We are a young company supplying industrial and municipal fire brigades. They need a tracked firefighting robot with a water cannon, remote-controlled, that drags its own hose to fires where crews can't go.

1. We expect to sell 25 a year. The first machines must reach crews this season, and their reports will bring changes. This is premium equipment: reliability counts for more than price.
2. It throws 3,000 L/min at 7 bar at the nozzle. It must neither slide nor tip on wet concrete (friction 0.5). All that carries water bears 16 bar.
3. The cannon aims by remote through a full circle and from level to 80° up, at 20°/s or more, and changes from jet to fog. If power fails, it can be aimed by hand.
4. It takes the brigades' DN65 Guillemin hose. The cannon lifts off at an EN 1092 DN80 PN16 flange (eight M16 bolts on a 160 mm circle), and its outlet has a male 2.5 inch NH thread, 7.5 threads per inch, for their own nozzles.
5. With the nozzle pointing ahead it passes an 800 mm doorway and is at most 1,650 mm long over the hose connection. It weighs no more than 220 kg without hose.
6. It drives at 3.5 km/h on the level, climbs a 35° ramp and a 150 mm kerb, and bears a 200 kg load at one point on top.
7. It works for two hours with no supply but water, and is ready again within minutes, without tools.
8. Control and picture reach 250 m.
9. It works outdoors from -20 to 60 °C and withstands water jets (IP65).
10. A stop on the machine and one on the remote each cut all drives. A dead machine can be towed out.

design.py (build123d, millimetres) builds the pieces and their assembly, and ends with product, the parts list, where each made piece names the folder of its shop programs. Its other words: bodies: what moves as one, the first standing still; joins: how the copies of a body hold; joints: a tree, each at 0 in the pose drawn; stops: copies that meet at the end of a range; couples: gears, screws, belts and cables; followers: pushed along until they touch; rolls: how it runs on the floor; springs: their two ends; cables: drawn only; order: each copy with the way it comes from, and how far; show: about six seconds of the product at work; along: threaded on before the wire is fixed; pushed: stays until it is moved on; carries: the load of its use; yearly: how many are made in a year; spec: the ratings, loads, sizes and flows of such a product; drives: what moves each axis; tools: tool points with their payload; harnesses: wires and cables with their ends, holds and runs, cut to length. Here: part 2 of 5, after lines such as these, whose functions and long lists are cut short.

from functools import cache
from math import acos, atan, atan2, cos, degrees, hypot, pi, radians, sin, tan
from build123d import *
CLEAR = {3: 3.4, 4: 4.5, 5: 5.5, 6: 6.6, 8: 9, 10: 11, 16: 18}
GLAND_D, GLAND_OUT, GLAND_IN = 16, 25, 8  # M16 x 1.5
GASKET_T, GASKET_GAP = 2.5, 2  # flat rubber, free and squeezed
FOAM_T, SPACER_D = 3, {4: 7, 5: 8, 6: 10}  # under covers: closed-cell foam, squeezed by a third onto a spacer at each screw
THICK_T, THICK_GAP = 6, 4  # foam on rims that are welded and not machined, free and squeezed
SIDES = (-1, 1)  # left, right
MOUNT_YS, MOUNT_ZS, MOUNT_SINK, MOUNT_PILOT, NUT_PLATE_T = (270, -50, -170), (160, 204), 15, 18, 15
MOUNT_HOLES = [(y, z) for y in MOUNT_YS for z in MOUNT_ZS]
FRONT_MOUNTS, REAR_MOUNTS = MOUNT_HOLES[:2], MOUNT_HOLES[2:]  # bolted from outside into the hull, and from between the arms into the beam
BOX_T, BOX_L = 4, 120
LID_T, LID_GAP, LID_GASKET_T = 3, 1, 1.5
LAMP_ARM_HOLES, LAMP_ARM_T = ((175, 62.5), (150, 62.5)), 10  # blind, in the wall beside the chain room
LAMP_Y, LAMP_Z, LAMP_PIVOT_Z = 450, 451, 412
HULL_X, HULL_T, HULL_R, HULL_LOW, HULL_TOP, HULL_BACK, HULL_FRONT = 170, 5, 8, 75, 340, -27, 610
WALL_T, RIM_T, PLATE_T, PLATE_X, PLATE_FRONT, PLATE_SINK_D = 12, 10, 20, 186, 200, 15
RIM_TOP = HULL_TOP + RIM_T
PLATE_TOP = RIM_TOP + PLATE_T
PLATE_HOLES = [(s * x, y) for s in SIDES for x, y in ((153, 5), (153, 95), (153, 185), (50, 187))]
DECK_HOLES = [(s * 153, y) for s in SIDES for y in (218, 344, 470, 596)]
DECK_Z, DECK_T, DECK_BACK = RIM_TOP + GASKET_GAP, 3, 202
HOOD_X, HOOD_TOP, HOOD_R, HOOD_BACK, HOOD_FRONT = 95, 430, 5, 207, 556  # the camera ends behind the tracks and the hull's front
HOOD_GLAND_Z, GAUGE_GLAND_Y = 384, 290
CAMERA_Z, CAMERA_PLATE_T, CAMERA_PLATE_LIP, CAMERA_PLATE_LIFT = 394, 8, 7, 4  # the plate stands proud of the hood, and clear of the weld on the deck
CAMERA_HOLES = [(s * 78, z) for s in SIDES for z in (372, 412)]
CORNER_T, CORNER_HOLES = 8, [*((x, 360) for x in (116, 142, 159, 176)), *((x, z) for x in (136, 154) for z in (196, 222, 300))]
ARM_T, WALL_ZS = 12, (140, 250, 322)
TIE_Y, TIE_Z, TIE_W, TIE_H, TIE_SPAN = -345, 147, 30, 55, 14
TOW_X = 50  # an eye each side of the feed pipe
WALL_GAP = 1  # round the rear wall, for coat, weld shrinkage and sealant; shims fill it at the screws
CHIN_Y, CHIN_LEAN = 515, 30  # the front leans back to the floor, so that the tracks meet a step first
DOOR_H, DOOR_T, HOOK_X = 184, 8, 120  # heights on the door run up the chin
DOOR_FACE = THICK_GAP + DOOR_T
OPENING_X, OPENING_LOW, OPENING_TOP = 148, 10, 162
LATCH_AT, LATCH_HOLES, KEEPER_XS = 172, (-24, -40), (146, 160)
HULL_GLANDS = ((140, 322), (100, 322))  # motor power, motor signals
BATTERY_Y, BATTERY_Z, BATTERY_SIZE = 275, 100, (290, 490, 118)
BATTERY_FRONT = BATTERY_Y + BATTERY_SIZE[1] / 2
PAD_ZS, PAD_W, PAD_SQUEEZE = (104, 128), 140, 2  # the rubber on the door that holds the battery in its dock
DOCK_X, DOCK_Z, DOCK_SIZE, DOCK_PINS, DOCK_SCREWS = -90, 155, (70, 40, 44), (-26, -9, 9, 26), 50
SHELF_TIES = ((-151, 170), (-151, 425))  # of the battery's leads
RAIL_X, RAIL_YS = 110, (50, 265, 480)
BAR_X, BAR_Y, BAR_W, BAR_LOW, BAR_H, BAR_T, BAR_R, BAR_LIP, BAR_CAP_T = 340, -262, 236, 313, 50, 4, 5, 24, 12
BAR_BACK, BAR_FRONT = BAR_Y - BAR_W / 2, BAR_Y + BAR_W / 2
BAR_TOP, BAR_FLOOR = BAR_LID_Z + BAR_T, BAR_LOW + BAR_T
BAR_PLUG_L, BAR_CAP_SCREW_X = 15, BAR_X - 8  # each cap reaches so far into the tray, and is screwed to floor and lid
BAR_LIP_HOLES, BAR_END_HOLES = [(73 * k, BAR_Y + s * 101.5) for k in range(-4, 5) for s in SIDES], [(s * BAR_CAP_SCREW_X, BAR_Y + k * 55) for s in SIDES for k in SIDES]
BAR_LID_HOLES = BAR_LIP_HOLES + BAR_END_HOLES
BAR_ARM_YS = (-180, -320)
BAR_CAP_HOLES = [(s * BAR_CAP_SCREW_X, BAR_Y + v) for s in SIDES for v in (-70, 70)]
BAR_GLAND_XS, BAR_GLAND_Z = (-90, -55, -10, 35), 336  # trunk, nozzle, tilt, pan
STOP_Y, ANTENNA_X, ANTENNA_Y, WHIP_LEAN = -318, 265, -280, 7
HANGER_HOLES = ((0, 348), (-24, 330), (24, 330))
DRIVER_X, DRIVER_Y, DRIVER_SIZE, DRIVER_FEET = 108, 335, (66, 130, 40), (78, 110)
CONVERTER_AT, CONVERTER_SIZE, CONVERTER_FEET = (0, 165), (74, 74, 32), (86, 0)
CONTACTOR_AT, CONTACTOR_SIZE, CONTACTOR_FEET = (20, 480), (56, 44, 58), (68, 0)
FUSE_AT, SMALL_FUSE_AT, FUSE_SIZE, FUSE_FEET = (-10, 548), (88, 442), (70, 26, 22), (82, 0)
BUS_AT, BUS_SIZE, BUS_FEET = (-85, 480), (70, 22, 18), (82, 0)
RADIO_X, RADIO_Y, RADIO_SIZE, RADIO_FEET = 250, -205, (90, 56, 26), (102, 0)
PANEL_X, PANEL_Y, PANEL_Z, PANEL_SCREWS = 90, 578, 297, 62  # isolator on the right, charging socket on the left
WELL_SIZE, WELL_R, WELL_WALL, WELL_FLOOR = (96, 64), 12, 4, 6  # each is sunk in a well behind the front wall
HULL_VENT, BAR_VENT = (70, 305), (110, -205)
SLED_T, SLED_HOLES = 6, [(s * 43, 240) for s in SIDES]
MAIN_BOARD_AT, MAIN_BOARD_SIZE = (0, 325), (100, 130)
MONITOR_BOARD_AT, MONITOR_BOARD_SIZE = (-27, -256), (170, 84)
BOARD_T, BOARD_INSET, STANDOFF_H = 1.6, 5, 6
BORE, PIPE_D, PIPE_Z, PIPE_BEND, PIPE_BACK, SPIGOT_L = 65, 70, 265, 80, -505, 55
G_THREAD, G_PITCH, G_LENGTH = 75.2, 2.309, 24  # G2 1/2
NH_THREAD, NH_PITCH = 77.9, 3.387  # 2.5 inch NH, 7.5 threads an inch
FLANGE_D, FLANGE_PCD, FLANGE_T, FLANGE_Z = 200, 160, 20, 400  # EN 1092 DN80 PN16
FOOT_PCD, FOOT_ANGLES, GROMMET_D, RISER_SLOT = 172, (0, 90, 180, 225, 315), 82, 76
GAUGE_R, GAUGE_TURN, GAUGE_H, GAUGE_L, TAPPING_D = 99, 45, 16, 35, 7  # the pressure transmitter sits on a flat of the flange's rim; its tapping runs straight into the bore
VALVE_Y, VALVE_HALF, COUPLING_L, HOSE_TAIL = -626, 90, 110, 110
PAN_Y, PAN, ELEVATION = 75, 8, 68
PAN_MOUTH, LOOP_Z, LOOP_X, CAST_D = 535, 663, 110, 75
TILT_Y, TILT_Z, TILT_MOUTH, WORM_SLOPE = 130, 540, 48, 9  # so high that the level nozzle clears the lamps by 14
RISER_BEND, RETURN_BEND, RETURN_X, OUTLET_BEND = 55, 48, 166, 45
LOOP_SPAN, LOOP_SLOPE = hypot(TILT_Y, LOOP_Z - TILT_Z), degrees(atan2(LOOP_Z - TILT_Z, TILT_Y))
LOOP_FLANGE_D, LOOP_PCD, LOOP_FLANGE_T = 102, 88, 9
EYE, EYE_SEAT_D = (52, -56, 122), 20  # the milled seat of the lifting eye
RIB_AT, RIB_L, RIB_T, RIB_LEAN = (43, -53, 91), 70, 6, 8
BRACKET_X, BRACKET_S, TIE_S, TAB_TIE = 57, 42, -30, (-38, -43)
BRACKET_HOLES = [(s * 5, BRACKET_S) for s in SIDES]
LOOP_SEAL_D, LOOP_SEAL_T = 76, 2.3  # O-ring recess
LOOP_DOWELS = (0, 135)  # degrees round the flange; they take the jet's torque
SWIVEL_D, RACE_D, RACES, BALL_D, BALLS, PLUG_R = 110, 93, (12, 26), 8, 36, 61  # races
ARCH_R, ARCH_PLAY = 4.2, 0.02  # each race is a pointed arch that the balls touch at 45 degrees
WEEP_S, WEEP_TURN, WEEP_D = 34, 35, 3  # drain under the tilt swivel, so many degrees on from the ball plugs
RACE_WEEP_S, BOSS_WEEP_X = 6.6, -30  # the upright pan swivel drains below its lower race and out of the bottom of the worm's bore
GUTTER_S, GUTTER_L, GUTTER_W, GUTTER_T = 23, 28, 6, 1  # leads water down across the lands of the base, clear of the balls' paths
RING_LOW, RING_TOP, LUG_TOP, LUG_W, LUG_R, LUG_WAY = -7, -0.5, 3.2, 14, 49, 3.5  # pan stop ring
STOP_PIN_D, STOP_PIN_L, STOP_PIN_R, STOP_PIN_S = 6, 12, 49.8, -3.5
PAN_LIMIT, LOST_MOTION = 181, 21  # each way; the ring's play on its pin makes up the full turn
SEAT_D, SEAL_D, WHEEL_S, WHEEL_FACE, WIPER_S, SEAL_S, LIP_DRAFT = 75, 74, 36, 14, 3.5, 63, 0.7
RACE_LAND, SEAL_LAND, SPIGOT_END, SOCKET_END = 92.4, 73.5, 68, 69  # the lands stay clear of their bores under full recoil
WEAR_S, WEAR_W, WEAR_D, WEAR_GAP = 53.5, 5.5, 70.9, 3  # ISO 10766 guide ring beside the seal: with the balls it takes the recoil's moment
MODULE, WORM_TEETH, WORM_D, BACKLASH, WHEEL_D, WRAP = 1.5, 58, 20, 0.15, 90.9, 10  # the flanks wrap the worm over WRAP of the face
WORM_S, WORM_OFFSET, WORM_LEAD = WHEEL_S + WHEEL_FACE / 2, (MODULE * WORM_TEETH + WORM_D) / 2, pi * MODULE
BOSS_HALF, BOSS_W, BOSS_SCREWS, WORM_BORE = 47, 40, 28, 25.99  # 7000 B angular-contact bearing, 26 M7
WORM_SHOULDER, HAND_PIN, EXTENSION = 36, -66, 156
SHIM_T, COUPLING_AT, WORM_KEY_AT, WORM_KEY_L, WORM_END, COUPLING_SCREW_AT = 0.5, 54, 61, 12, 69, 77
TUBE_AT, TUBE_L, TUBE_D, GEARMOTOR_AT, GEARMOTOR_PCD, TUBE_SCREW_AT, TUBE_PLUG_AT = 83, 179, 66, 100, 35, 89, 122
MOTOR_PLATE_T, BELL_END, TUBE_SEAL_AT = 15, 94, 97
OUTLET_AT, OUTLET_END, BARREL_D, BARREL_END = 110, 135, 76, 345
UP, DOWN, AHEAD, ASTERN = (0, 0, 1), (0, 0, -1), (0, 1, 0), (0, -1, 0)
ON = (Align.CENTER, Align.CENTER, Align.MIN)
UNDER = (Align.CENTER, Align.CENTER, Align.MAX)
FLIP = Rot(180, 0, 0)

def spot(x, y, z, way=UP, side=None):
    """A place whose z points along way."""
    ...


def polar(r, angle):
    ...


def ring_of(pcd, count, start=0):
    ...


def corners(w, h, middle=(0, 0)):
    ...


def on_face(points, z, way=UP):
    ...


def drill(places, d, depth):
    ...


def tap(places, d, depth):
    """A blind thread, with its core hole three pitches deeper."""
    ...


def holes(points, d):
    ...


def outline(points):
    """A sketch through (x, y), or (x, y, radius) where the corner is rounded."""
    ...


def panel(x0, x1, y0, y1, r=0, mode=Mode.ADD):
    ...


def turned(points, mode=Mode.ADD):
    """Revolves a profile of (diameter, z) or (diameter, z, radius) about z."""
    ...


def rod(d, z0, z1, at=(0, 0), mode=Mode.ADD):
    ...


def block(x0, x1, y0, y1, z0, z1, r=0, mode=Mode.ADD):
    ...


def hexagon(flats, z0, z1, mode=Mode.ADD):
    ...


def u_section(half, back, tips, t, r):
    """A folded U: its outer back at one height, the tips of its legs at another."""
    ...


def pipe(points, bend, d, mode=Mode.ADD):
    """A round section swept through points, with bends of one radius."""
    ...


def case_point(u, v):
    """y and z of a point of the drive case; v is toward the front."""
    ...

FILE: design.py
def make_lamp_arm():
    with BuildPart() as arm:
        with BuildSketch():
            add(outline([(388, 350, 10), (420, 318, 8), (446, 318, 10), (LAMP_Y + 18, LAMP_PIVOT_Z + 14, 12), (LAMP_Y - 14, LAMP_PIVOT_Z + 14, 12)]))
            holes([case_point(u, v) for u, v in LAMP_ARM_HOLES], CLEAR[6])
            holes([(LAMP_Y, LAMP_PIVOT_Z)], 8)
        extrude(amount=LAMP_ARM_T)
    return arm.part


def make_lamp():
    drop = LAMP_PIVOT_Z - LAMP_Z
    with BuildPart() as lamp:
        extrude(Plane.YZ * outline([(-27, -22, 10), (25, -22, 3), (25, 22, 3), (-27, 22, 10)]), 75, both=True)
        with Locations((0, -16, 0)), GridLocations(12, 0, 12, 1):  # cooling fins
            Box(7, 24, 44, mode=Mode.SUBTRACT)
        block(-69, 69, 22, 25, -17, 17, mode=Mode.SUBTRACT)
        extrude(Plane.YZ * outline([(-3, -22), (-13, drop - 11, 8), (13, drop - 11, 8), (13, -22)]), 6, both=True)
        drill([spot(6, 0, drop, (1, 0, 0))], CLEAR[8], 12)
    return lamp.part


def make_lamp_lens():
    with BuildPart() as lens:
        block(-69, 69, 22, 25, -17, 17)
    return lens.part


# ================================================================ hull
def shelf_units():
    """The screws of each unit on the shelf."""
    return [p for at, feet in (((-DRIVER_X, DRIVER_Y), DRIVER_FEET), ((DRIVER_X, DRIVER_Y), DRIVER_FEET), (CONTACTOR_AT, CONTACTOR_FEET), (FUSE_AT, FUSE_FEET), (SMALL_FUSE_AT, FUSE_FEET), (BUS_AT, BUS_FEET)) for p in corners(*feet, at)]


def board_holes(size, at=(0, 0)):
    w, h = (v - 2 * BOARD_INSET for v in size)
    return corners(w, h, at) + (corners(0, h, (at[0] - BOARD_INSET, at[1])) if w > h else corners(w, 0, at))


CHIN = spot(0, CHIN_Y, HULL_LOW + HULL_T, (0, *polar(1, -CHIN_LEAN)), (-1, 0, 0))  # y up the slope, z out of the hull
CHIN_L = (HULL_FRONT - CHIN_Y) / sin(radians(CHIN_LEAN))


def chin(up, out=0):
    """y and z of a point so far up the chin and out from it."""
    return tuple((CHIN * Pos(0, up, out)).position)[1:]


def make_hull_tub():
    side = [(HULL_BACK, HULL_LOW), (CHIN_Y, HULL_LOW), (CHIN_Y, chin(12)[1]), chin(12), chin(CHIN_L), (HULL_FRONT, HULL_TOP), (HULL_BACK, HULL_TOP)]
    with BuildPart() as tub:
        extrude(Plane.XZ.offset(-HULL_FRONT) * u_section(HULL_X, HULL_LOW, HULL_TOP, HULL_T, HULL_R), HULL_FRONT - HULL_BACK)
        extrude(Plane.YZ * outline(side), HULL_X, both=True, mode=Mode.INTERSECT)
        for points, d in ((FRONT_MOUNTS, CLEAR[10]), (HULL_GLANDS, GLAND_D), ([(HULL_BACK + WALL_T / 2, z) for z in WALL_ZS], CLEAR[6]), ([chin(LATCH_AT, out) for out in LATCH_HOLES], 4)):
            drill([spot(s * HULL_X, y, z, (s, 0, 0)) for s in SIDES for y, z in points], d, HULL_T)
        drill(on_face([(s * RAIL_X, y) for s in SIDES for y in RAIL_YS], HULL_LOW, DOWN), 5.5, HULL_T)
    return tub.part


def make_nut_plate():  # inside the tub, for the front bolts of a track unit
    with BuildPart() as plate:
        with BuildSketch():
            panel(MOUNT_YS[0] - 25, MOUNT_YS[0] + 25, MOUNT_ZS[0] - 20, MOUNT_ZS[1] + 14, 5)
            holes(FRONT_MOUNTS, 10)
        extrude(amount=NUT_PLATE_T)
    return plate.part


def make_hull_shelf():
    with BuildPart() as shelf:
        with BuildSketch():
            panel(HULL_T - HULL_X, HULL_X - HULL_T, 110, HULL_FRONT - 22)
            holes([p for tie in SHELF_TIES for p in corners(12, 0, tie)], CLEAR[5])
            holes(shelf_units() + SLED_HOLES, 4)
            holes(board_holes(MAIN_BOARD_SIZE, MAIN_BOARD_AT), 3)
        extrude(amount=HULL_T)
    return shelf.part


def make_converter_sled():  # brings the converter's screws out from under the monitor
    with BuildPart() as sled:
        with BuildSketch():
            panel(-50, 50, CONVERTER_AT[1] - 39, SLED_HOLES[0][1] + 8, 4)
            holes(corners(*CONVERTER_FEET, CONVERTER_AT), 4)
            holes(SLED_HOLES, CLEAR[4])
        extrude(amount=SLED_T)
    return sled.part


def door_opening():
    panel(-OPENING_X, OPENING_X, OPENING_LOW, OPENING_TOP, 3, Mode.SUBTRACT)


def make_front_wall():
    x, t = HULL_X - HULL_T, HULL_T
    side = [chin(0), (*chin(CHIN_L), HULL_R + t), (HULL_FRONT, HULL_TOP), (HULL_FRONT - t, HULL_TOP), (*chin(CHIN_L - t * tan(radians(CHIN_LEAN / 2)), -t), HULL_R), chin(0, -t)]
    with BuildPart() as wall:
        extrude(Plane.YZ * outline(side), x, both=True)
        with BuildSketch(Plane(CHIN)):
            add(outline([(-x, 0, HULL_R + 2), (x, 0, HULL_R + 2), (x, HULL_TOP), (-x, HULL_TOP)]))
            door_opening()
        extrude(amount=CHIN_L, both=True, mode=Mode.INTERSECT)
        with BuildSketch(Plane.XZ.offset(-HULL_FRONT)), Locations(*corners(2 * PANEL_X, 0, (0, PANEL_Z))):
            RectangleRounded(*WELL_SIZE, WELL_R)
        extrude(amount=t, mode=Mode.SUBTRACT)
    return wall.part


def make_switch_well():
    x, y, deep = WELL_SIZE[0] / 2, WELL_SIZE[1] / 2, HULL_FRONT - HULL_T - PANEL_Y
    with BuildPart() as well:
        block(-x - WELL_WALL, x + WELL_WALL, -y - WELL_WALL, y + WELL_WALL, -WELL_FLOOR, deep, WELL_R + WELL_WALL)
        block(-x, x, -y, y, 0, deep, WELL_R, Mode.SUBTRACT)
        drill([Location()], 46, WELL_FLOOR)
        drill(on_face(corners(PANEL_SCREWS, 0), 0), 5, WELL_FLOOR)
    return well.part


def make_hull_rim():
    with BuildPart() as rim:
        with BuildSketch():
            panel(-HULL_X, HULL_X, HULL_BACK + WALL_T, HULL_FRONT)
            panel(-140, 140, -60, 174, 10, Mode.SUBTRACT)
            panel(-142, 142, 228, 588, 10, Mode.SUBTRACT)
            for x, y in corners(2 * DRIVER_X + DRIVER_FEET[0], DRIVER_FEET[1], (0, DRIVER_Y)):  # lets a key down to the drivers' outer screws
                panel(x - 6 - 6 * (x > 0), x + 6 + 6 * (x < 0), y - 7, y + 7, 4, Mode.SUBTRACT)
            holes(PLATE_HOLES, 8)
            holes(DECK_HOLES, 6)
        extrude(amount=RIM_T)
    return rim.part


def pad_section():
    ahead = [(CHIN_Y + (z - HULL_LOW - HULL_T) * tan(radians(CHIN_LEAN)) + THICK_GAP / cos(radians(CHIN_LEAN)), z) for z in PAD_ZS]
    return [*ahead, *((BATTERY_FRONT - PAD_SQUEEZE, z) for z in PAD_ZS[::-1])]


def make_battery_pad():
    with BuildPart() as pad:
        extrude(Plane.YZ * outline(pad_section()), PAD_W / 2, both=True)
    return pad.part


def make_battery_rail():
    high, back = BATTERY_Z - HULL_LOW - HULL_T, BATTERY_FRONT - BATTERY_SIZE[1]
    with BuildPart() as rail:
        block(-20, 20, back - 15, CHIN_Y - 10, 0, high, 3)
        block(-10.3, 10.3, back, BATTERY_FRONT + 60, high - 7, high, 6.5, Mode.SUBTRACT)
        drill(on_face([(0, y) for y in RAIL_YS], 0, DOWN), 3.2, high)
    return rail.part


def make_rear_wall():
    x, low, top = HULL_X - HULL_T - WALL_GAP, HULL_LOW + HULL_T + WALL_GAP, RIM_TOP - WALL_GAP
    side = [(x, low, HULL_R), (x, HULL_TOP + WALL_GAP), (HULL_X, HULL_TOP + WALL_GAP), (HULL_X, top)]
    with BuildPart() as wall:
        with BuildSketch():
            add(outline([*side, *((-p[0], *p[1:]) for p in side[::-1])]))
            holes(corners(DOCK_SCREWS, 0, (DOCK_X, DOCK_Z)), CLEAR[5])
            panel(WALL_GAP - RISER_SLOT / 2, RISER_SLOT / 2 - WALL_GAP, top, PLATE_TOP - WALL_GAP)  # closes the riser's slot
            holes([(0, PIPE_Z)], GROMMET_D)
            holes([(BAR_GLAND_XS[0], BAR_GLAND_Z), HULL_VENT], GLAND_D)
            holes([(s * u, z) for s in SIDES for u, z in CORNER_HOLES if z < RIM_TOP], 6)
        extrude(amount=WALL_T)
        tap([spot(s * x, z, WALL_T / 2, (s, 0, 0)) for s in SIDES for z in WALL_ZS], 6, 15)
    return wall.part


FOOT_HOLES = [polar(FOOT_PCD / 2, a) for a in FOOT_ANGLES]


def make_monitor_plate():
    with BuildPart() as plate:
        with BuildSketch():
            panel(-PLATE_X, PLATE_X, HULL_BACK, PLATE_FRONT, 2)
            with Locations((0, PAN_Y - 100)):  # the riser slides in from behind
                SlotCenterToCenter(200, RISER_SLOT, rotation=90, mode=Mode.SUBTRACT)
            with Locations((0, PAN_Y)):
                holes(FOOT_HOLES, 10)
            holes(PLATE_HOLES, CLEAR[8])
        extrude(amount=PLATE_T)
        drill(on_face(PLATE_HOLES, PLATE_T), PLATE_SINK_D, 9)
        tap([spot(s * x, HULL_BACK, z - RIM_TOP, ASTERN) for s in SIDES for x, z in CORNER_HOLES if z > RIM_TOP], 6, 14)
    return plate.part


def make_corner_plate():
    with BuildPart() as plate:
        with BuildSketch():
            add(outline([(105, 180, 6), (168, 180, 6), (168, 348, 2), (PLATE_X, 348, 2), (PLATE_X, PLATE_TOP, 2), (105, PLATE_TOP, 2)]))
            holes(CORNER_HOLES, CLEAR[6])
        extrude(amount=CORNER_T)
    return plate.part


def make_rear_arm():
    low, high, back = TIE_Z - TIE_H / 2 - 1, TIE_Z + TIE_H / 2 + 1, TIE_Y - TIE_W / 2 - 3
    with BuildPart() as arm:
        with BuildSketch():
            add(outline([(back, low, 5), (-300, low, 20), (-250, 138, 20), (-70, 138, 20), (-40, 125, 10), (0, 125, 10), (20, 138, 20), (295, 138, 10), (295, 226, 10), (70, 226, 20), (0, HULL_TOP, 10), (-50, HULL_TOP, 10), (BAR_FRONT + 10, BAR_LOW),
                         (-340, BAR_LOW, 3), (-340, BAR_LOW - 30, 8), (-215, 262, 25), (-215, high, 25), (back, high, 5)]))
            add(outline([(-135, 175, 12), (-68, 175, 12), (-68, 292, 12), (-135, 275, 12)]), mode=Mode.SUBTRACT)
            panel(80, 230, 162, 202, 15, Mode.SUBTRACT)
            holes(MOUNT_HOLES, CLEAR[10])
            holes([(HULL_BACK + WALL_T / 2, z) for z in WALL_ZS], CLEAR[6])
            holes([(TIE_Y, TIE_Z + s * TIE_SPAN) for s in SIDES], CLEAR[8])
        extrude(amount=ARM_T)
        tap([spot(y, BAR_LOW, ARM_T / 2, AHEAD) for y in BAR_ARM_YS], 6, 14)
    return arm.part


def make_tie_bar():
    with BuildPart() as bar:
        Box(2 * HULL_X, TIE_W, TIE_H)
        tap([spot(s * HULL_X, 0, k * TIE_SPAN, (s, 0, 0)) for s in SIDES for k in SIDES], 8, 20)
        tap(on_face(corners(2 * TOW_X, 0), TIE_H / 2), 12, 24)
    return bar.part


def make_front_deck():
    with BuildPart() as deck:
        with BuildSketch():
            panel(-HULL_X, HULL_X, DECK_BACK, HULL_FRONT, 3)
            panel(-80, 80, 232, HOOD_FRONT - 20, 10, Mode.SUBTRACT)
            holes(DECK_HOLES, CLEAR[6])
        extrude(amount=DECK_T)
    return deck.part


def make_deck_gasket():
    with BuildPart() as gasket:
        with BuildSketch():
            panel(-HULL_X, HULL_X, DECK_BACK, HULL_FRONT, 3)
            panel(-142, 142, 228, 590, 10, Mode.SUBTRACT)
            holes(DECK_HOLES, SPACER_D[6])
        extrude(amount=FOAM_T)
    return gasket.part


def make_hood():
    with BuildPart() as hood:
        extrude(Plane.XZ.offset(-HOOD_FRONT) * u_section(HOOD_X, HOOD_TOP, DECK_Z + DECK_T, BOX_T, HOOD_R), HOOD_FRONT - HOOD_BACK)
        drill([spot(s * HOOD_X, LAMP_Y + 10, HOOD_GLAND_Z, (s, 0, 0)) for s in SIDES], GLAND_D, BOX_T)
        drill([spot(HOOD_X, GAUGE_GLAND_Y, HOOD_GLAND_Z, (1, 0, 0))], GLAND_D, BOX_T)
    return hood.part


def hood_section(inset, lift=0):
    x, r, low = HOOD_X - inset, HOOD_R + BOX_T - inset, DECK_Z + DECK_T + lift
    return outline([(-x, low), (x, low), (x, HOOD_TOP - inset, r), (-x, HOOD_TOP - inset, r)])


def make_hood_back():
    with BuildPart() as back:
        extrude(hood_section(BOX_T), BOX_T)
    return back.part


def make_hood_front():
    with BuildPart() as front:
        extrude(hood_section(BOX_T), HULL_T)
        drill([spot(0, CAMERA_Z, HULL_T)], 40, HULL_T)
        drill(on_face(CAMERA_HOLES, HULL_T), 5, HULL_T)
    return front.part


def make_camera_plate():
    with BuildPart() as plate:
        extrude(hood_section(-CAMERA_PLATE_LIP, CAMERA_PLATE_LIFT), CAMERA_PLATE_T)
        drill([spot(0, CAMERA_Z, CAMERA_PLATE_T)], 24, CAMERA_PLATE_T)  # M24 x 1.5
        drill(on_face(CAMERA_HOLES, CAMERA_PLATE_T), CLEAR[5], CAMERA_PLATE_T)
    return plate.part


def make_camera_gasket():
    with BuildPart() as gasket:
        with BuildSketch():
            add(hood_section(0, CAMERA_PLATE_LIFT))
            holes([(0, CAMERA_Z)], 40)
            holes(CAMERA_HOLES, SPACER_D[5])
        extrude(amount=LID_GASKET_T)
    return gasket.part


KEEPER_HOLES = [(s * x, LATCH_AT) for s in SIDES[::-1] for x in KEEPER_XS]


def make_battery_door():
    with BuildPart() as door:
        with BuildSketch():
            panel(1 - HULL_X, HULL_X - 1, 0, DOOR_H, 4)
            holes(KEEPER_HOLES, 4)
        extrude(amount=DOOR_T)
    return door.part


def make_door_hook():  # the door stands in two of these and is tipped shut; their tails are skids
    with BuildPart() as hook:
        extrude(outline([(CHIN_Y - 60, HULL_LOW), (CHIN_Y + 1, HULL_LOW), chin(0, THICK_GAP + 1.5), chin(0, DOOR_FACE), chin(6, DOOR_FACE), chin(12, DOOR_FACE + 3), (*chin(12, DOOR_FACE + 9), 3), (*chin(-9, DOOR_FACE + 9), 10), (CHIN_Y - 60, HULL_LOW - 4)]), WALL_T)
    return hook.part


def make_door_gasket():
    with BuildPart() as gasket:
        with BuildSketch():
            panel(HULL_T - HULL_X, HULL_X - HULL_T, 0, OPENING_TOP + 16, 10)
            door_opening()
        extrude(amount=THICK_T)
    return gasket.part


# Toggle latch, shut; x runs out from the chin, z off the hull's side. The bail's line passes under the lever's pin, so its pull keeps the lever down
LEVER_PIN, BAIL_PIN, BAIL_END, BAIL_WIRE = (-12, 9), (-32, 5), (DOOR_FACE + 3.5, 5), 3


def latch_pin(place, d, length, mode=Mode.ADD):
    with Locations(spot(place[0], 0, place[1], AHEAD)):
        Cylinder(d / 2, length, mode=mode)


def make_door_latch():
    with BuildPart() as latch:
        block(-46, -7, -6.9, 6.9, 0, 2, 2)
        block(-17, -7, -6.9, 6.9, 0, 12.5)
        block(-17, -7, -5.4, 5.4, 2, 12.5, mode=Mode.SUBTRACT)
        latch_pin(LEVER_PIN, 4, 17)
        drill(on_face([(x, 0) for x in LATCH_HOLES], 2), CLEAR[4], 2)
    return latch.part


def make_latch_lever():
    with BuildPart() as lever:
        extrude(Plane.XZ * outline([(-6, 1, 2), (-6, 14, 5), (-50, 11, 10), (-64, 13), (-64, 11), (-50, 0, 2), (-40, 0)]), 8.5, both=True)
        block(-47, 0, -7, 7, 0, 14, mode=Mode.SUBTRACT)
        block(-64, 0, -7, 7, 0, 9, mode=Mode.SUBTRACT)
        latch_pin(LEVER_PIN, 4, 17, Mode.SUBTRACT)
        latch_pin(BAIL_PIN, BAIL_WIRE, 17, Mode.SUBTRACT)
    return lever.part


def make_latch_bail():
    (back, z), front = BAIL_PIN, BAIL_END[0]
    with BuildPart() as bail:
        pipe([(back, -5, z), (back, -10.5, z), (front, -10.5, z), (front, 10.5, z), (back, 10.5, z), (back, 5, z)], 2, BAIL_WIRE)
    return bail.part


def make_latch_keeper():
    face, root, lip = DOOR_FACE + 2, KEEPER_XS[0] - HULL_X - 6, BAIL_END[1] + BAIL_WIRE / 2
    with BuildPart() as keeper:
        extrude(Plane.XZ * outline([(DOOR_FACE, root), (face, root), (face, lip), (face + 5, lip), (face + 5, lip + 2), (DOOR_FACE, lip + 2, 3)]), 7, both=True)
        drill([spot(face, 0, x - HULL_X, (1, 0, 0)) for x in KEEPER_XS], CLEAR[4], 2)
    return keeper.part


# ================================================================ cross-bar
def radio_screws():
    return [p for s in SIDES for p in corners(*RADIO_FEET, (s * RADIO_X, RADIO_Y))]


def make_bar_tray():
    half, lip, t, r = BAR_W / 2, BAR_W / 2 - BAR_LIP, BAR_T, BAR_R
    side = [(half, 0, r + t), (half, BAR_H, r + t), (lip, BAR_H), (lip, BAR_H - t), (half - t, BAR_H - t, r), (half - t, t, r)]
    with BuildPart() as tray:
        extrude(Plane.YZ * outline([*side, *((-p[0], *p[1:]) for p in side[::-1])]), BAR_X, both=True)
        with Locations((0, -BAR_Y, -BAR_LOW)):
            drill(on_face(BAR_LIP_HOLES, BAR_LOW + BAR_H), 4, t)
            drill([spot(x, BAR_FRONT, BAR_GLAND_Z, AHEAD) for x in BAR_GLAND_XS], GLAND_D, t)
            drill([spot(x, BAR_BACK, z, ASTERN) for x, z in HANGER_HOLES], CLEAR[6], t)
            for points, d in (([(s * (HULL_X + ARM_T / 2), y) for s in SIDES for y in BAR_ARM_YS], CLEAR[6]), (BAR_CAP_HOLES, CLEAR[5]), (radio_screws(), 4), ([BAR_VENT], GLAND_D), (board_holes(MONITOR_BOARD_SIZE, MONITOR_BOARD_AT), 3)):
                drill(on_face(points, BAR_FLOOR), d, t)
    return tray.part


def make_bar_cap():
    half = BAR_W / 2
    with BuildPart() as cap:
        block(-half - 1, half + 1, 0, BAR_TOP - BAR_LOW + 1, 0, BAR_CAP_T, 4)
        wide, lip, under = half - BAR_T - 0.5, half - BAR_LIP - 4, BAR_H - BAR_T - 2
        side = [(wide, BAR_T, BAR_R + 1), (wide, under, BAR_R), (lip, under, 3.5), (lip, BAR_H)]
        extrude(outline([*side, *((-p[0], *p[1:]) for p in side[::-1])]), -BAR_PLUG_L)
        block(10 - half, half - 10, 21, BAR_H - 10, -BAR_PLUG_L, 4, 7, Mode.SUBTRACT)
        tap([spot(y - BAR_Y, BAR_H, x - BAR_X, AHEAD) for x, y in BAR_END_HOLES if x > 0], 4, 6)
        tap([spot(y - BAR_Y, BAR_T, x - BAR_X, ASTERN) for x, y in BAR_CAP_HOLES if x > 0], 5, 10)
    return cap.part


def make_bar_lid():
    with BuildPart() as lid:
        with BuildSketch():
            Rectangle(2 * BAR_X - 1, BAR_W - 4)
            with Locations((0, -BAR_Y)):
                holes(BAR_LID_HOLES, CLEAR[4])
                holes([(0, STOP_Y)], 22.5)  # IEC 60947-5-1 panel hole
                holes([(s * ANTENNA_X, ANTENNA_Y) for s in SIDES], GLAND_D)
        extrude(amount=BAR_T)
    return lid.part


def make_bar_gasket():
    with BuildPart() as gasket:
        with BuildSketch():
            Rectangle(2 * BAR_X, BAR_W - 16)
            RectangleRounded(2 * (BAR_X - BAR_PLUG_L), BAR_W - 2 * BAR_LIP, 3, mode=Mode.SUBTRACT)
            with Locations((0, -BAR_Y)):
                holes(BAR_LID_HOLES, SPACER_D[4])
        extrude(amount=LID_GASKET_T)
    return gasket.part


def make_pipe_hanger():
    with BuildPart() as hanger:
        with BuildSketch():
            add(outline([(-54, PIPE_Z - 54, 52), (54, PIPE_Z - 54, 52), (54, PIPE_Z + 40, 60), (17, BAR_TOP - 2, 14), (-17, BAR_TOP - 2, 14), (-54, PIPE_Z + 40, 60)]))
            holes([(0, PIPE_Z)], GROMMET_D)
            holes(HANGER_HOLES, CLEAR[6])
        extrude(amount=WALL_T)
    return hanger.part


# ================================================================ waterway
FEED_L = PAN_Y - PIPE_BEND - PIPE_BACK
GAUGE_PORT = spot(*polar(GAUGE_R, GAUGE_TURN), GAUGE_H, (*polar(1, GAUGE_TURN), 0), UP)


def make_feed_pipe():
    with BuildPart() as tube:
        turned([(BORE, 0), (PIPE_D, 0), (PIPE_D, FEED_L), (BORE, FEED_L)])
    return tube.part


def make_feed_elbow():
    with BuildPart() as elbow:
        with BuildSketch(Plane.XY.shift_origin((0, PIPE_BEND, 0))):
            Circle(PIPE_D / 2)
            Circle(BORE / 2, mode=Mode.SUBTRACT)
        revolve(axis=Axis((0, 0, 0), (-1, 0, 0)), revolution_arc=90)
    return elbow.part


def make_inlet_spigot():  # G2 1/2 male
    start = SPIGOT_L - G_LENGTH
    with BuildPart() as spigot:
        turned([(BORE, 0), (PIPE_D, 0), (PIPE_D, start - 2.6), (G_THREAD, start), (G_THREAD, SPIGOT_L - 1.6), (72, SPIGOT_L), (BORE, SPIGOT_L)])
    return spigot.part


def make_pipe_flange():  # EN 1092 DN80 PN16, flat face
    neck, face = PIPE_Z + PIPE_BEND - PLATE_TOP, FLANGE_Z - GASKET_GAP - PLATE_TOP
    with BuildPart() as flange:
        turned([(BORE, neck), (PIPE_D, neck), (PIPE_D, 0), (FLANGE_D, 0), (FLANGE_D, face - 1), (FLANGE_D - 2, face), (BORE, face)])
        drill(on_face(ring_of(FLANGE_PCD, 8, 22.5), face), 16, face)
        drill(on_face(FOOT_HOLES, face), CLEAR[10], face)
        drill(on_face(FOOT_HOLES, face), 19, 15)
        with Locations(GAUGE_PORT):
            Box(2 * face, 2 * face, 5, align=ON, mode=Mode.SUBTRACT)
        for d, depth in ((12, 13), (10.5, 18), (TAPPING_D, GAUGE_R)):  # ISO 9974 port M12 x 1.5
            drill([GAUGE_PORT], d, depth)
    return flange.part


def make_pressure_transmitter():
    with BuildPart() as gauge:
        turned([(0, -10), (12, -10), (12, 0), (17, 0), (17, 32, 1), (12, 32), (12, GAUGE_L), (0, GAUGE_L)])
        hexagon(17, 0, 8)
    return gauge.part


def make_flange_gasket():  # EN 1514-1 DN80 PN16, full face
    with BuildPart() as gasket:
        rod(FLANGE_D, 0, GASKET_T)
        drill(on_face([(0, 0)], GASKET_T), 89, GASKET_T)
        drill(on_face(ring_of(FLANGE_PCD, 8, 22.5), GASKET_T), CLEAR[16], GASKET_T)
    return gasket.part


def make_valve_body():
    """Ball valve along z, its stem along y."""
    h = VALVE_HALF
    with BuildPart() as body:
        turned([(0, -h), (84, -h), (84, 22 - h), (100, 24 - h, 3), (100, 40 - h, 3), (88, 42 - h), (88, -42), (106, -22, 30), (106, 22, 30), (86, 50, 10), (84, h), (0, h)])
        with Locations(spot(0, 40, 0, AHEAD)):
            Cylinder(17, 17, align=ON)
        for s in SIDES:  # a drain screw on each side
            with Locations(spot(s * 30, 30, 30, (s, 1, 0.5))):
                Cylinder(6, 9, align=ON)
                with Locations((0, 0, 9)):
                    Box(2, 12, 3, mode=Mode.SUBTRACT)
        Sphere(48.05, mode=Mode.SUBTRACT)
        rod(BORE, -h, h, mode=Mode.SUBTRACT)
        drill([spot(0, 0, s * h, (0, 0, s)) for s in SIDES], G_THREAD, G_LENGTH)
        drill([spot(0, 57, 0, AHEAD)], 16.1, 20)
    return body.part


def make_valve_ball():
    with BuildPart() as ball:
        Sphere(48)
        with Locations(spot(0, 40, 0, AHEAD)):
            Cylinder(8, 18, align=ON)
        rod(BORE, -50, 50, mode=Mode.SUBTRACT)
        with BuildSketch(Plane((0, 57.2, 0), UP, AHEAD)):  # wing knob
            Circle(20)
            SlotOverall(100, 18)
        extrude(amount=15)
        fillet(ball.edges().group_by(Axis.Y)[-1], 3)
        with Locations(*[spot(s * 10, 72, 0, AHEAD) for s in SIDES]):  # its screws
            Cylinder(3.8, 2.4, align=ON)
    return ball.part


def coupling_head(z):
    """Guillemin DN65 half, NF S 61-701: a locking ring with six ribs, and two lugs that reach past the face at z."""
    rod(96, z - 34, z - 14)
    with Locations((0, 0, z - 24)), PolarLocations(49, 6, 30):
        Box(8, 7, 20)
    with Locations((0, 0, z - 2)), PolarLocations(45.5, 2):
        Box(7, 30, 26)


def make_inlet_coupling():
    with BuildPart() as coupling:
        turned([(0, -G_LENGTH), (G_THREAD, -G_LENGTH), (G_THREAD, 0), (80, 0), (80, 55), (84, 60), (84, COUPLING_L - 13), (83, COUPLING_L - 13), (83, COUPLING_L), (0, COUPLING_L)])
        coupling_head(COUPLING_L)
        rod(BORE, -G_LENGTH, COUPLING_L, mode=Mode.SUBTRACT)
    return coupling.part


def make_hose_coupling():
    with BuildPart() as coupling:
        turned([(0, 0), (72, 0), (72, 50), (84, 60), (84, HOSE_TAIL - 13), (83, HOSE_TAIL - 13), (83, HOSE_TAIL), (0, HOSE_TAIL)])
        coupling_head(HOSE_TAIL)
        for z in (8, 18, 28):  # bindings
            turned([(70, z), (76, z, 1.5), (76, z + 6, 1.5), (70, z + 6)])
        rod(88, 42, 60)
        with Locations((0, 0, 42)), PolarLocations(44, 16):  # notches of the clamp ring
            Box(6, 6, 14, align=ON, mode=Mode.SUBTRACT)
        rod(BORE, 0, HOSE_TAIL, mode=Mode.SUBTRACT)
    return coupling.part


# ================================================================ monitor
SWIVEL_ACROSS = spot(TILT_MOUTH, 0, 0, (1, 0, 0), ASTERN)  # the tilt swivel, seen from the tilt axis
RISER = [(0, 0, 40), (0, 0, LOOP_Z - PAN_MOUTH), (LOOP_X, 0, LOOP_Z - PAN_MOUTH)]
RETURN = [(TILT_MOUTH + 40, 0, 0), (RETURN_X, 0, 0), (RETURN_X, -LOOP_SPAN, 0), (LOOP_X, -LOOP_SPAN, 0)]
OUTLET = [(TILT_MOUTH + SPIGOT_END, 0, 0), (0, 0, 0), (0, 0, OUTLET_END)]
RISER_FLANGE = spot(*RISER[-1], (1, 0, 0), AHEAD)
RETURN_FLANGE = spot(*RETURN[-1], (1, 0, 0), AHEAD) * Rot(0, 0, LOOP_SLOPE)
RETURN_SWIVEL = SWIVEL_ACROSS * Rot(0, 0, LOOP_SLOPE - WORM_SLOPE)
PAN_PLUG, TILT_PLUG = 90, 90 - LOOP_SLOPE + WORM_SLOPE  # where the balls go in, square to each casting's parting


@cache
def race_room():
    """The room of one row of balls: four arcs, each struck from beyond the ball's centre."""
    with BuildPart() as room:
        with BuildSketch(Plane.XZ) as section:
            panel(RACE_D / 2 - BALL_D, RACE_D / 2 + BALL_D, -BALL_D, BALL_D)
            for x, y in ring_of(2 * (ARCH_R - ARCH_PLAY) - BALL_D, 4, 45):
                with Locations((RACE_D / 2 + x, y)):
                    Circle(ARCH_R, mode=Mode.INTERSECT)
        revolve(section.sketch, Axis.Z)
    return room.part


def races(mode=Mode.SUBTRACT):
    add([Pos(0, 0, s) * race_room() for s in RACES], mode=mode)


def tilt_lip(draft=0):
    return (0, -6), (70, -6), (100, draft - 6), (100, -1)


@cache
def spigot_blank(lip):
    """Male half of a swivel: lip, wiper groove, two races, wheel seat, and the grooves of wear ring and seal"""
    land, top = RACE_LAND, WHEEL_S + WHEEL_FACE
    grooves = [p for d, a, b in ((WEAR_D, WEAR_S - 0.1, WEAR_S + WEAR_W + 0.1), (70, SEAL_S - 1.7, SEAL_S + 1.7)) for p in ((SEAL_LAND, a), (d, a), (d, b), (SEAL_LAND, b))]
    with BuildPart() as spigot:
        turned([*lip, (land, lip[-1][1]), (land, WIPER_S - 1.4), (RACE_D - 3.2, WIPER_S - 1.4), (RACE_D - 3.2, WIPER_S + 1.4), (land, WIPER_S + 1.4), (land, WHEEL_S - 5), (82, WHEEL_S - 2), (82, WHEEL_S), (SEAT_D + 0.09, WHEEL_S),
                (SEAT_D + 0.09, top - 1), (SEAL_LAND, top), *grooves, (SEAL_LAND, SPIGOT_END - 1.5), (72.4, SPIGOT_END), (0, SPIGOT_END)])
        races()
    return spigot.part


def make_wear_ring():  # its gap lets it spring into the groove and grow with heat
    with BuildPart() as part:
        turned([(WEAR_D, 0), (SEAL_D - 0.06, 0), (SEAL_D - 0.06, WEAR_W), (WEAR_D, WEAR_W)])
        block(0, SEAL_D, -WEAR_GAP / 2, WEAR_GAP / 2, 0, WEAR_W, mode=Mode.SUBTRACT)
    return part.part


def spigot_keyseat(place):
    with BuildSketch(Plane(place * spot(0, SEAT_D / 2 - 2.5, WORM_S, AHEAD, UP)), mode=Mode.PRIVATE) as seat:
        SlotOverall(12, 6)
    extrude(seat.sketch, 4, mode=Mode.SUBTRACT)


def boss_section():
    half, far = BOSS_W / 2, -WORM_OFFSET - BOSS_W / 2
    return Plane.YZ * outline([(-20, WORM_S - half - 1), (far, WORM_S - half + 0.5, 10), (far, WORM_S + half - 0.5, 10), (-20, WORM_S + half + 1)])


def housing_plan():
    """Barrel and worm boss, seen along the swivel."""
    with BuildSketch(mode=Mode.PRIVATE) as plan:
        Circle(SWIVEL_D / 2 - 0.1)
        panel(-BOSS_HALF, BOSS_HALF, -2 * WORM_OFFSET, 0)
        fillet([v for v in plan.vertices() if -WORM_OFFSET < v.Y < -1], 11)
    return plan.sketch


def housing_skin(plug):
    """Female half of a swivel as cast: worm boss, barrel and the pad of the ball plugs."""
    with BuildPart() as skin:
        extrude(boss_section(), SWIVEL_D, both=True)
        extrude(housing_plan(), 2 * WORM_S, mode=Mode.INTERSECT)
        turned([(0, 0), (SWIVEL_D, 0), (SWIVEL_D, 65, 1), (97, 66, 2), (96, 70, 2), (86, 71), (70, 76), (0, 76)])
        with BuildSketch(Plane((*polar(PLUG_R, plug), sum(RACES) / 2), UP, (*polar(-1, plug), 0))):
            SlotOverall(33, 19)
        extrude(amount=10, taper=-8)
    return skin.part


def housing_bore():
    with BuildPart() as bore:
        turned([(0, 0), (RACE_D + 1.2, 0), (RACE_D, 1.5), (RACE_D, 51), (SEAL_D + 1.6, 51), (SEAL_D, 53), (SEAL_D, SOCKET_END), (0, SOCKET_END)])
        races(Mode.ADD)
    return bore.part


def worm_ends():
    return [spot(s * BOSS_HALF, -WORM_OFFSET, WORM_S, (s, 0, 0), AHEAD) for s in SIDES]


def plug_places(plug, r=PLUG_R):
    return [spot(*polar(r, plug), s, (*polar(1, plug), 0)) for s in RACES]


NIPPLE = spot(0, -WORM_OFFSET - BOSS_W / 2, WORM_S, ASTERN)
PAN_WEEPS = [spot(0, -SWIVEL_D / 2, RACE_WEEP_S, ASTERN), spot(BOSS_WEEP_X, -WORM_OFFSET, WORM_S - BOSS_W / 2 - 0.5, DOWN)]
TILT_WEEPS = [spot(*polar(SWIVEL_D / 2, TILT_PLUG + WEEP_TURN), WEEP_S, (*polar(1, TILT_PLUG + WEEP_TURN), 0))]

def machine_housing(place, plug, weeps):
    add(place * housing_bore(), mode=Mode.SUBTRACT)
    drill([place * worm_ends()[0]], WORM_BORE, 2 * BOSS_HALF)
    tap([place * end * Pos(x, y) for end in worm_ends() for x, y in corners(BOSS_SCREWS, BOSS_SCREWS)], 4, 10)
    drill([place * p for p in plug_places(plug)], 10, PLUG_R - RACE_D / 2 + 2)
    drill([place * p for p in weeps], WEEP_D, 10)
    drill([place * NIPPLE], 6, 9)


STOP_PIN = spot(0, -STOP_PIN_R, STOP_PIN_S, ASTERN)


def make_monitor_base():  # EN 1092 DN80 PN16
    mouth, under = PAN_MOUTH - FLANGE_Z, RING_LOW - 3
    with BuildPart() as base:
        turned([(0, 0), (FLANGE_D, 0), (FLANGE_D, FLANGE_T - 2), (FLANGE_D - 4, FLANGE_T), (112, FLANGE_T), (106, FLANGE_T + 6), (86, FLANGE_T + 6, 4), (86, mouth + under - 15), (90, mouth + under - 13), (90, mouth + under), (0, mouth + under)])
        add(Pos(0, 0, mouth) * spigot_blank(((0, under), (106, under), (106, RING_LOW))))
        rod(BORE, 0, mouth + SPIGOT_END, mode=Mode.SUBTRACT)
        spigot_keyseat(Pos(0, 0, mouth))
        with BuildSketch(Plane(spot(0, RACE_LAND / 2 - GUTTER_T, mouth + GUTTER_S, AHEAD, UP))):
            SlotOverall(GUTTER_L, GUTTER_W)
        extrude(amount=2 * GUTTER_T, mode=Mode.SUBTRACT)
        drill([Pos(0, 0, mouth) * STOP_PIN], STOP_PIN_D - 0.02, STOP_PIN_L)
        drill(on_face(ring_of(FLANGE_PCD, 8, 22.5), FLANGE_T), CLEAR[16], FLANGE_T)
    return base.part


def swept_by(width, swing, middle):
    """What a radial bar of that width covers as it swings each way from middle."""
    reach = SWIVEL_D
    with BuildSketch(mode=Mode.PRIVATE) as fan:
        add(outline([(0, 0), *(polar(reach, middle + swing * k / 4) for k in range(-4, 5))]))
        for s in SIDES:
            add(Rot(0, 0, middle + s * swing) * outline([(0, -width / 2), (reach, -width / 2), (reach, width / 2), (0, width / 2)]))
    return fan.sketch


def make_stop_ring():
    """The collar under the pan body. Its lug runs in the body's mouth and its notch over a pin in the base"""
    notch = STOP_PIN_R + 2.4
    with BuildPart() as collar:
        rod(SWIVEL_D, RING_LOW, RING_TOP)
        with BuildSketch(Plane.XY.offset(RING_TOP)):
            panel(-LUG_W / 2, LUG_W / 2, LUG_R, SWIVEL_D, 3)
            Circle(SWIVEL_D / 2, mode=Mode.INTERSECT)
        extrude(amount=LUG_TOP - RING_TOP)
        with BuildSketch(Plane.XY.offset(RING_LOW)) as room:
            Circle(notch)
            add(swept_by(STOP_PIN_D, LOST_MOTION, -90), mode=Mode.INTERSECT)
            fillet([v for v in room.vertices() if abs(hypot(v.X, v.Y) - notch) < 0.01], 2.1)
            Circle(RACE_LAND / 2 + 0.2)
        extrude(amount=RING_TOP - RING_LOW, mode=Mode.SUBTRACT)
    return collar.part


def lug_way():
    """Where the stop ring's lug runs in the mouth of the pan body"""
    with BuildSketch(mode=Mode.PRIVATE) as way:
        add(swept_by(LUG_W, PAN_LIMIT - LOST_MOTION, 90))
        holes([(0, 0)], 2 * LUG_R - 1)
        fillet([v for v in way.vertices() if abs(hypot(v.X, v.Y) - LUG_R + 0.5) < 0.01 and v.Y < -1], 3.05)
    return way.sketch


@cache
def pan_body_skin():
    with BuildPart() as skin:
        pipe(RISER, RISER_BEND, CAST_D)
        add(housing_skin(PAN_PLUG))
        with Locations(RISER_FLANGE):
            Cylinder(LOOP_FLANGE_D / 2, LOOP_FLANGE_T, align=UNDER)
        with BuildSketch(Plane(EYE, UP, AHEAD)):  # boss of the lifting eye
            Circle(EYE_SEAT_D / 2)
        extrude(amount=28, taper=-5)
        with BuildSketch(Plane(RIB_AT, UP, AHEAD)):  # rib from the worm boss up to it
            SlotOverall(RIB_L, RIB_T, RIB_LEAN)
        extrude(amount=-RIB_AT[1], taper=-2)
        block(50, BRACKET_X, -10, 10, BRACKET_S - 7, BRACKET_S + 7)  # pad of the cable bracket
    return skin.part


def make_pan_body():
    with BuildPart() as body:
        add(pan_body_skin())
        pipe(RISER, RISER_BEND, BORE, Mode.SUBTRACT)
        machine_housing(Location(), PAN_PLUG, PAN_WEEPS)
        drill([RISER_FLANGE * Pos(x, y) for x, y in ring_of(LOOP_PCD, 8, 22.5)], CLEAR[6], LOOP_FLANGE_T)
        drill([RISER_FLANGE * Pos(*polar(LOOP_PCD / 2, a)) for a in LOOP_DOWELS], 6.05, LOOP_FLANGE_T)
        extrude(lug_way(), LUG_WAY, mode=Mode.SUBTRACT)
        tap([spot(*EYE, ASTERN)], 6, 15)
        drill([spot(BRACKET_X, y, s, (1, 0, 0)) for y, s in BRACKET_HOLES], 4, 12)
    return body.part


def make_cable_bracket():
    with BuildPart() as bracket:
        with BuildSketch():
            panel(-11, 11, TIE_S - 9, BRACKET_S + 7, 4)
            holes(BRACKET_HOLES, CLEAR[4])
            holes(corners(22, 0, (0, TIE_S)), 5)  # notches for the cable tie
        extrude(amount=LID_T)
    return bracket.part


def make_cable_tab():  # in place of one flange washer
    x, y = TAB_TIE
    with BuildPart() as tab:
        with BuildSketch():
            add(outline([(x - 5, y - 11, 3), (-5, y - 11, 10), (15, -20, 10), (15, 15, 12), (-15, 15, 12), (-20, y + 11, 4), (x - 5, y + 11, 3)]))
            holes([(0, 0)], 17)
        extrude(amount=LID_T)
    return tab.part


@cache
def return_bend_skin():
    with BuildPart() as skin:
        pipe(RETURN, RETURN_BEND, CAST_D)
        add(RETURN_SWIVEL * housing_skin(TILT_PLUG))
        with Locations(RETURN_FLANGE):
            Cylinder(LOOP_FLANGE_D / 2, 11, align=ON)
            with Locations((0, 0, 11)):
                Cone(LOOP_FLANGE_D / 2, 30, 1, align=ON)
    return skin.part


def make_return_bend():
    with BuildPart() as bend:
        add(return_bend_skin())
        pipe(RETURN, RETURN_BEND, BORE, Mode.SUBTRACT)
        machine_housing(RETURN_SWIVEL, TILT_PLUG, TILT_WEEPS)
        drill([RETURN_FLANGE * FLIP], LOOP_SEAL_D, LOOP_SEAL_T)
        drill([RETURN_FLANGE * Pos(x, y) * FLIP for x, y in ring_of(LOOP_PCD, 8, 22.5)], 6, 12.5)
        drill([RETURN_FLANGE * Pos(*polar(LOOP_PCD / 2, a)) * FLIP for a in LOOP_DOWELS], 5.98, 12.5)
    return bend.part


@cache
def outlet_end():
    """2.5 inch NH male thread with its collar and relief."""
    with BuildPart() as end:
        turned([(0, OUTLET_AT - 20), (70, OUTLET_AT - 20), (84, OUTLET_AT - 8), (84, OUTLET_AT), (73, OUTLET_AT), (73, OUTLET_AT + 6), (NH_THREAD, OUTLET_AT + 6), (NH_THREAD, OUTLET_END - 2), (73.9, OUTLET_END), (0, OUTLET_END)])
    return end.part


def outlet_bend():
    with BuildPart() as bend:
        pipe([(TILT_MOUTH, 0, 0), (0, 0, 0), (0, 0, OUTLET_AT - 4)], OUTLET_BEND, CAST_D)
    return bend.part


def make_outlet_elbow():
    with BuildPart() as elbow:
        add(outlet_bend())
        add(SWIVEL_ACROSS * spigot_blank(tilt_lip(LIP_DRAFT)))
        add(outlet_end())
        pipe(OUTLET, OUTLET_BEND, BORE, Mode.SUBTRACT)
        spigot_keyseat(SWIVEL_ACROSS)
    return elbow.part


def worm_wheel_blank():
    with BuildPart() as blank:
        turned([(SEAT_D + 1, 0), (WHEEL_D, 0), (WHEEL_D, WHEEL_FACE), (SEAT_D, WHEEL_FACE), (SEAT_D, 0.5)])
        with Locations((0, 0, WHEEL_FACE / 2)):  # throat
            Torus(WORM_OFFSET, WORM_D / 2 - MODULE, mode=Mode.SUBTRACT)
    return blank.part


def tooth_gain(z):
    """How much thicker a tooth is at z from the wheel's middle."""
    return 2 * (hypot(WORM_D / 2, z) - WORM_D / 2) * tan(radians(20))


def hobbed_point(z, reach, side):
    """What a point of the hob's flank, z off the wheel's middle and reach from the hob's axis toward the wheel, leaves on the wheel."""
    pitch_r, flank, lead, r = MODULE * WORM_TEETH / 2, tan(radians(20)), WORM_LEAD / (2 * pi), hypot(reach, z)
    along, height = side * (WORM_LEAD / 4 + BACKLASH / 2 - (r - WORM_D / 2) * flank) + lead * atan2(z, reach), WORM_D / 2 - reach
    touch = -height / (side * flank * reach / r + lead * z / r ** 2)
    return Vector(touch, -pitch_r - height, z + WHEEL_FACE / 2).rotate(Axis.Z, degrees((along - touch) / pitch_r))


def tooth_gap(z):
    """One tooth gap, at z from the wheel's middle. It is gashed to one depth, and runs on as a helix past the wrap."""
    wrapped, root, past = max(-WRAP / 2, min(WRAP / 2, z)), WORM_D / 2 + 1.25 * MODULE, WORM_OFFSET - WHEEL_D / 2
    onward = Pos(0, 0, z - wrapped) * Rot(0, 0, degrees(2 * (z - wrapped) / (WORM_D * WORM_TEETH)))
    rise, fall = ([hobbed_point(wrapped, reach, s) for reach in (root, (root + past) / 2, past)] for s in SIDES)
    floor = ((rise[0].X + fall[0].X) / 2, MODULE * (1.15 - WORM_TEETH / 2), rise[0].Z)
    return onward * Wire([Edge.make_three_point_arc(*rise), Edge.make_line(rise[-1], fall[-1]), Edge.make_three_point_arc(*fall[::-1]), Edge.make_three_point_arc(fall[0], floor, rise[0])])


@cache
def make_worm_wheel():  # throated: the teeth wrap the worm and touch it along lines
    gap = Solid.make_loft([tooth_gap((WHEEL_FACE / 2 + 0.1) * k / 7) for k in range(-7, 8)])
    with BuildPart() as wheel:
        add(worm_wheel_blank())
        add([Rot(0, 0, 360 * (k + 0.5) / WORM_TEETH) * gap for k in range(WORM_TEETH)], mode=Mode.SUBTRACT)
        block(-3, 3, 0, SEAT_D / 2 + 1.6, 0, WHEEL_FACE, mode=Mode.SUBTRACT)
    return wheel.part


WORM_HALF = 15


WORM_TAIL, WORM_SEAT = HAND_PIN - 12, WORM_SHOULDER + 8
JOURNALS = ((9.98, WORM_TAIL, -WORM_SEAT), (10.01, -WORM_SEAT, -WORM_SHOULDER), (10.01, WORM_SHOULDER, WORM_SEAT), (9.98, WORM_SEAT, WORM_END))  # ground: diameter, from, to


def worm_blank(stock=0):
    tip, end, seat = WORM_D + 2 * MODULE, JOURNALS[0][0] + 2 * stock, JOURNALS[1][0] + 2 * stock
    half = [(tip, WORM_HALF), (14, WORM_HALF + 4.5), (14, WORM_SHOULDER), (seat, WORM_SHOULDER), (seat, WORM_SEAT), (end, WORM_SEAT + 1)]
    with BuildPart() as blank:
        turned([(0, WORM_TAIL), (9, WORM_TAIL), (end, WORM_TAIL + 0.5 + stock), *((d, -z) for d, z in half[::-1]), *half, (end, WORM_END - 0.5 - stock), (9, WORM_END), (0, WORM_END)])
    return blank.part


def cross_hole(z, across, d=3):
    drill([spot(across / 2, 0, z, (1, 0, 0))], d, across)


WORM_KEY = spot(0, 3.2, WORM_KEY_AT, AHEAD, UP)


def make_worm():  # single start, right hand, hardened
    r, flank = WORM_D / 2, tan(radians(20))
    gap = Plane.XZ * outline([(r + h, s * (WORM_LEAD / 4 + h * flank)) for h, s in ((-1.25 * MODULE, -1), (1.2 * MODULE, -1), (1.2 * MODULE, 1), (-1.25 * MODULE, 1))])
    with BuildPart() as groove:
        with BuildLine():
            Helix(WORM_LEAD, WORM_LEAD, r)
        sweep(gap, is_frenet=True)
    with BuildPart() as worm:
        add(worm_blank(), rotation=(0, 0, 45))
        for k in range(-5, 5):
            add(Pos(0, 0, k * WORM_LEAD) * groove.part, mode=Mode.SUBTRACT)
        cross_hole(HAND_PIN, 10)
        with BuildSketch(Plane(WORM_KEY)):
            SlotOverall(WORM_KEY_L, 3)
        extrude(amount=3, mode=Mode.SUBTRACT)
    return worm.part


def make_worm_cap():
    pilot = BOSS_HALF - WORM_SEAT - SHIM_T  # the shim is picked to leave the bearings no end play
    with BuildPart() as cap:
        block(1 - BOSS_W / 2, BOSS_W / 2 - 1, 1 - BOSS_W / 2, BOSS_W / 2 - 1, 0, 8, 5)
        rod(25.9, -pilot, 0)
        drill([spot(0, 0, -pilot, DOWN)], 19, pilot + 5)  # lip seal
        drill([spot(0, 0, 8)], 11, 8)
        drill(on_face(corners(BOSS_SCREWS, BOSS_SCREWS), 8), CLEAR[4], 8)
    return cap.part


def make_motor_bell():
    rim, end, pilot = TUBE_AT - BOSS_HALF, BELL_END - BOSS_HALF, BOSS_HALF - WORM_SEAT
    with BuildPart() as bell:
        turned([(20, -pilot), (25, -pilot), (25.9, 0.5 - pilot), (25.9, 0), (48, 0), (48, 6), (TUBE_D, 15), (TUBE_D, 22), (72, 24), (72, rim), (57.6, rim), (57.6, end - 1), (56.6, end), (49, end), (48, end - 0.5), (48, 12), (19, 12), (19, 0.5 - pilot)])
        drill(on_face(corners(BOSS_SCREWS, BOSS_SCREWS), 12), CLEAR[4], 12)
        cross_hole(TUBE_SCREW_AT - BOSS_HALF, 58, CLEAR[4])
    return bell.part


def make_motor_plate():  # its O-ring shuts the tube beyond the tube's screws
    t = MOTOR_PLATE_T
    screws, head, seal = (z + t - GEARMOTOR_AT for z in (TUBE_SCREW_AT, BELL_END, TUBE_SEAL_AT))
    with BuildPart() as plate:
        turned([(25, 0), (47, 0), (47.9, 0.5), (47.9, head), (57.6, head), (57.6, seal - 1.4), (54.8, seal - 1.4), (54.8, seal + 1.4), (57.6, seal + 1.4), (57.6, t), (25, t)])
        drill(on_face(ring_of(GEARMOTOR_PCD, 4, 45), t), CLEAR[4], t)
        cross_hole(screws, 48, 4)
    return plate.part
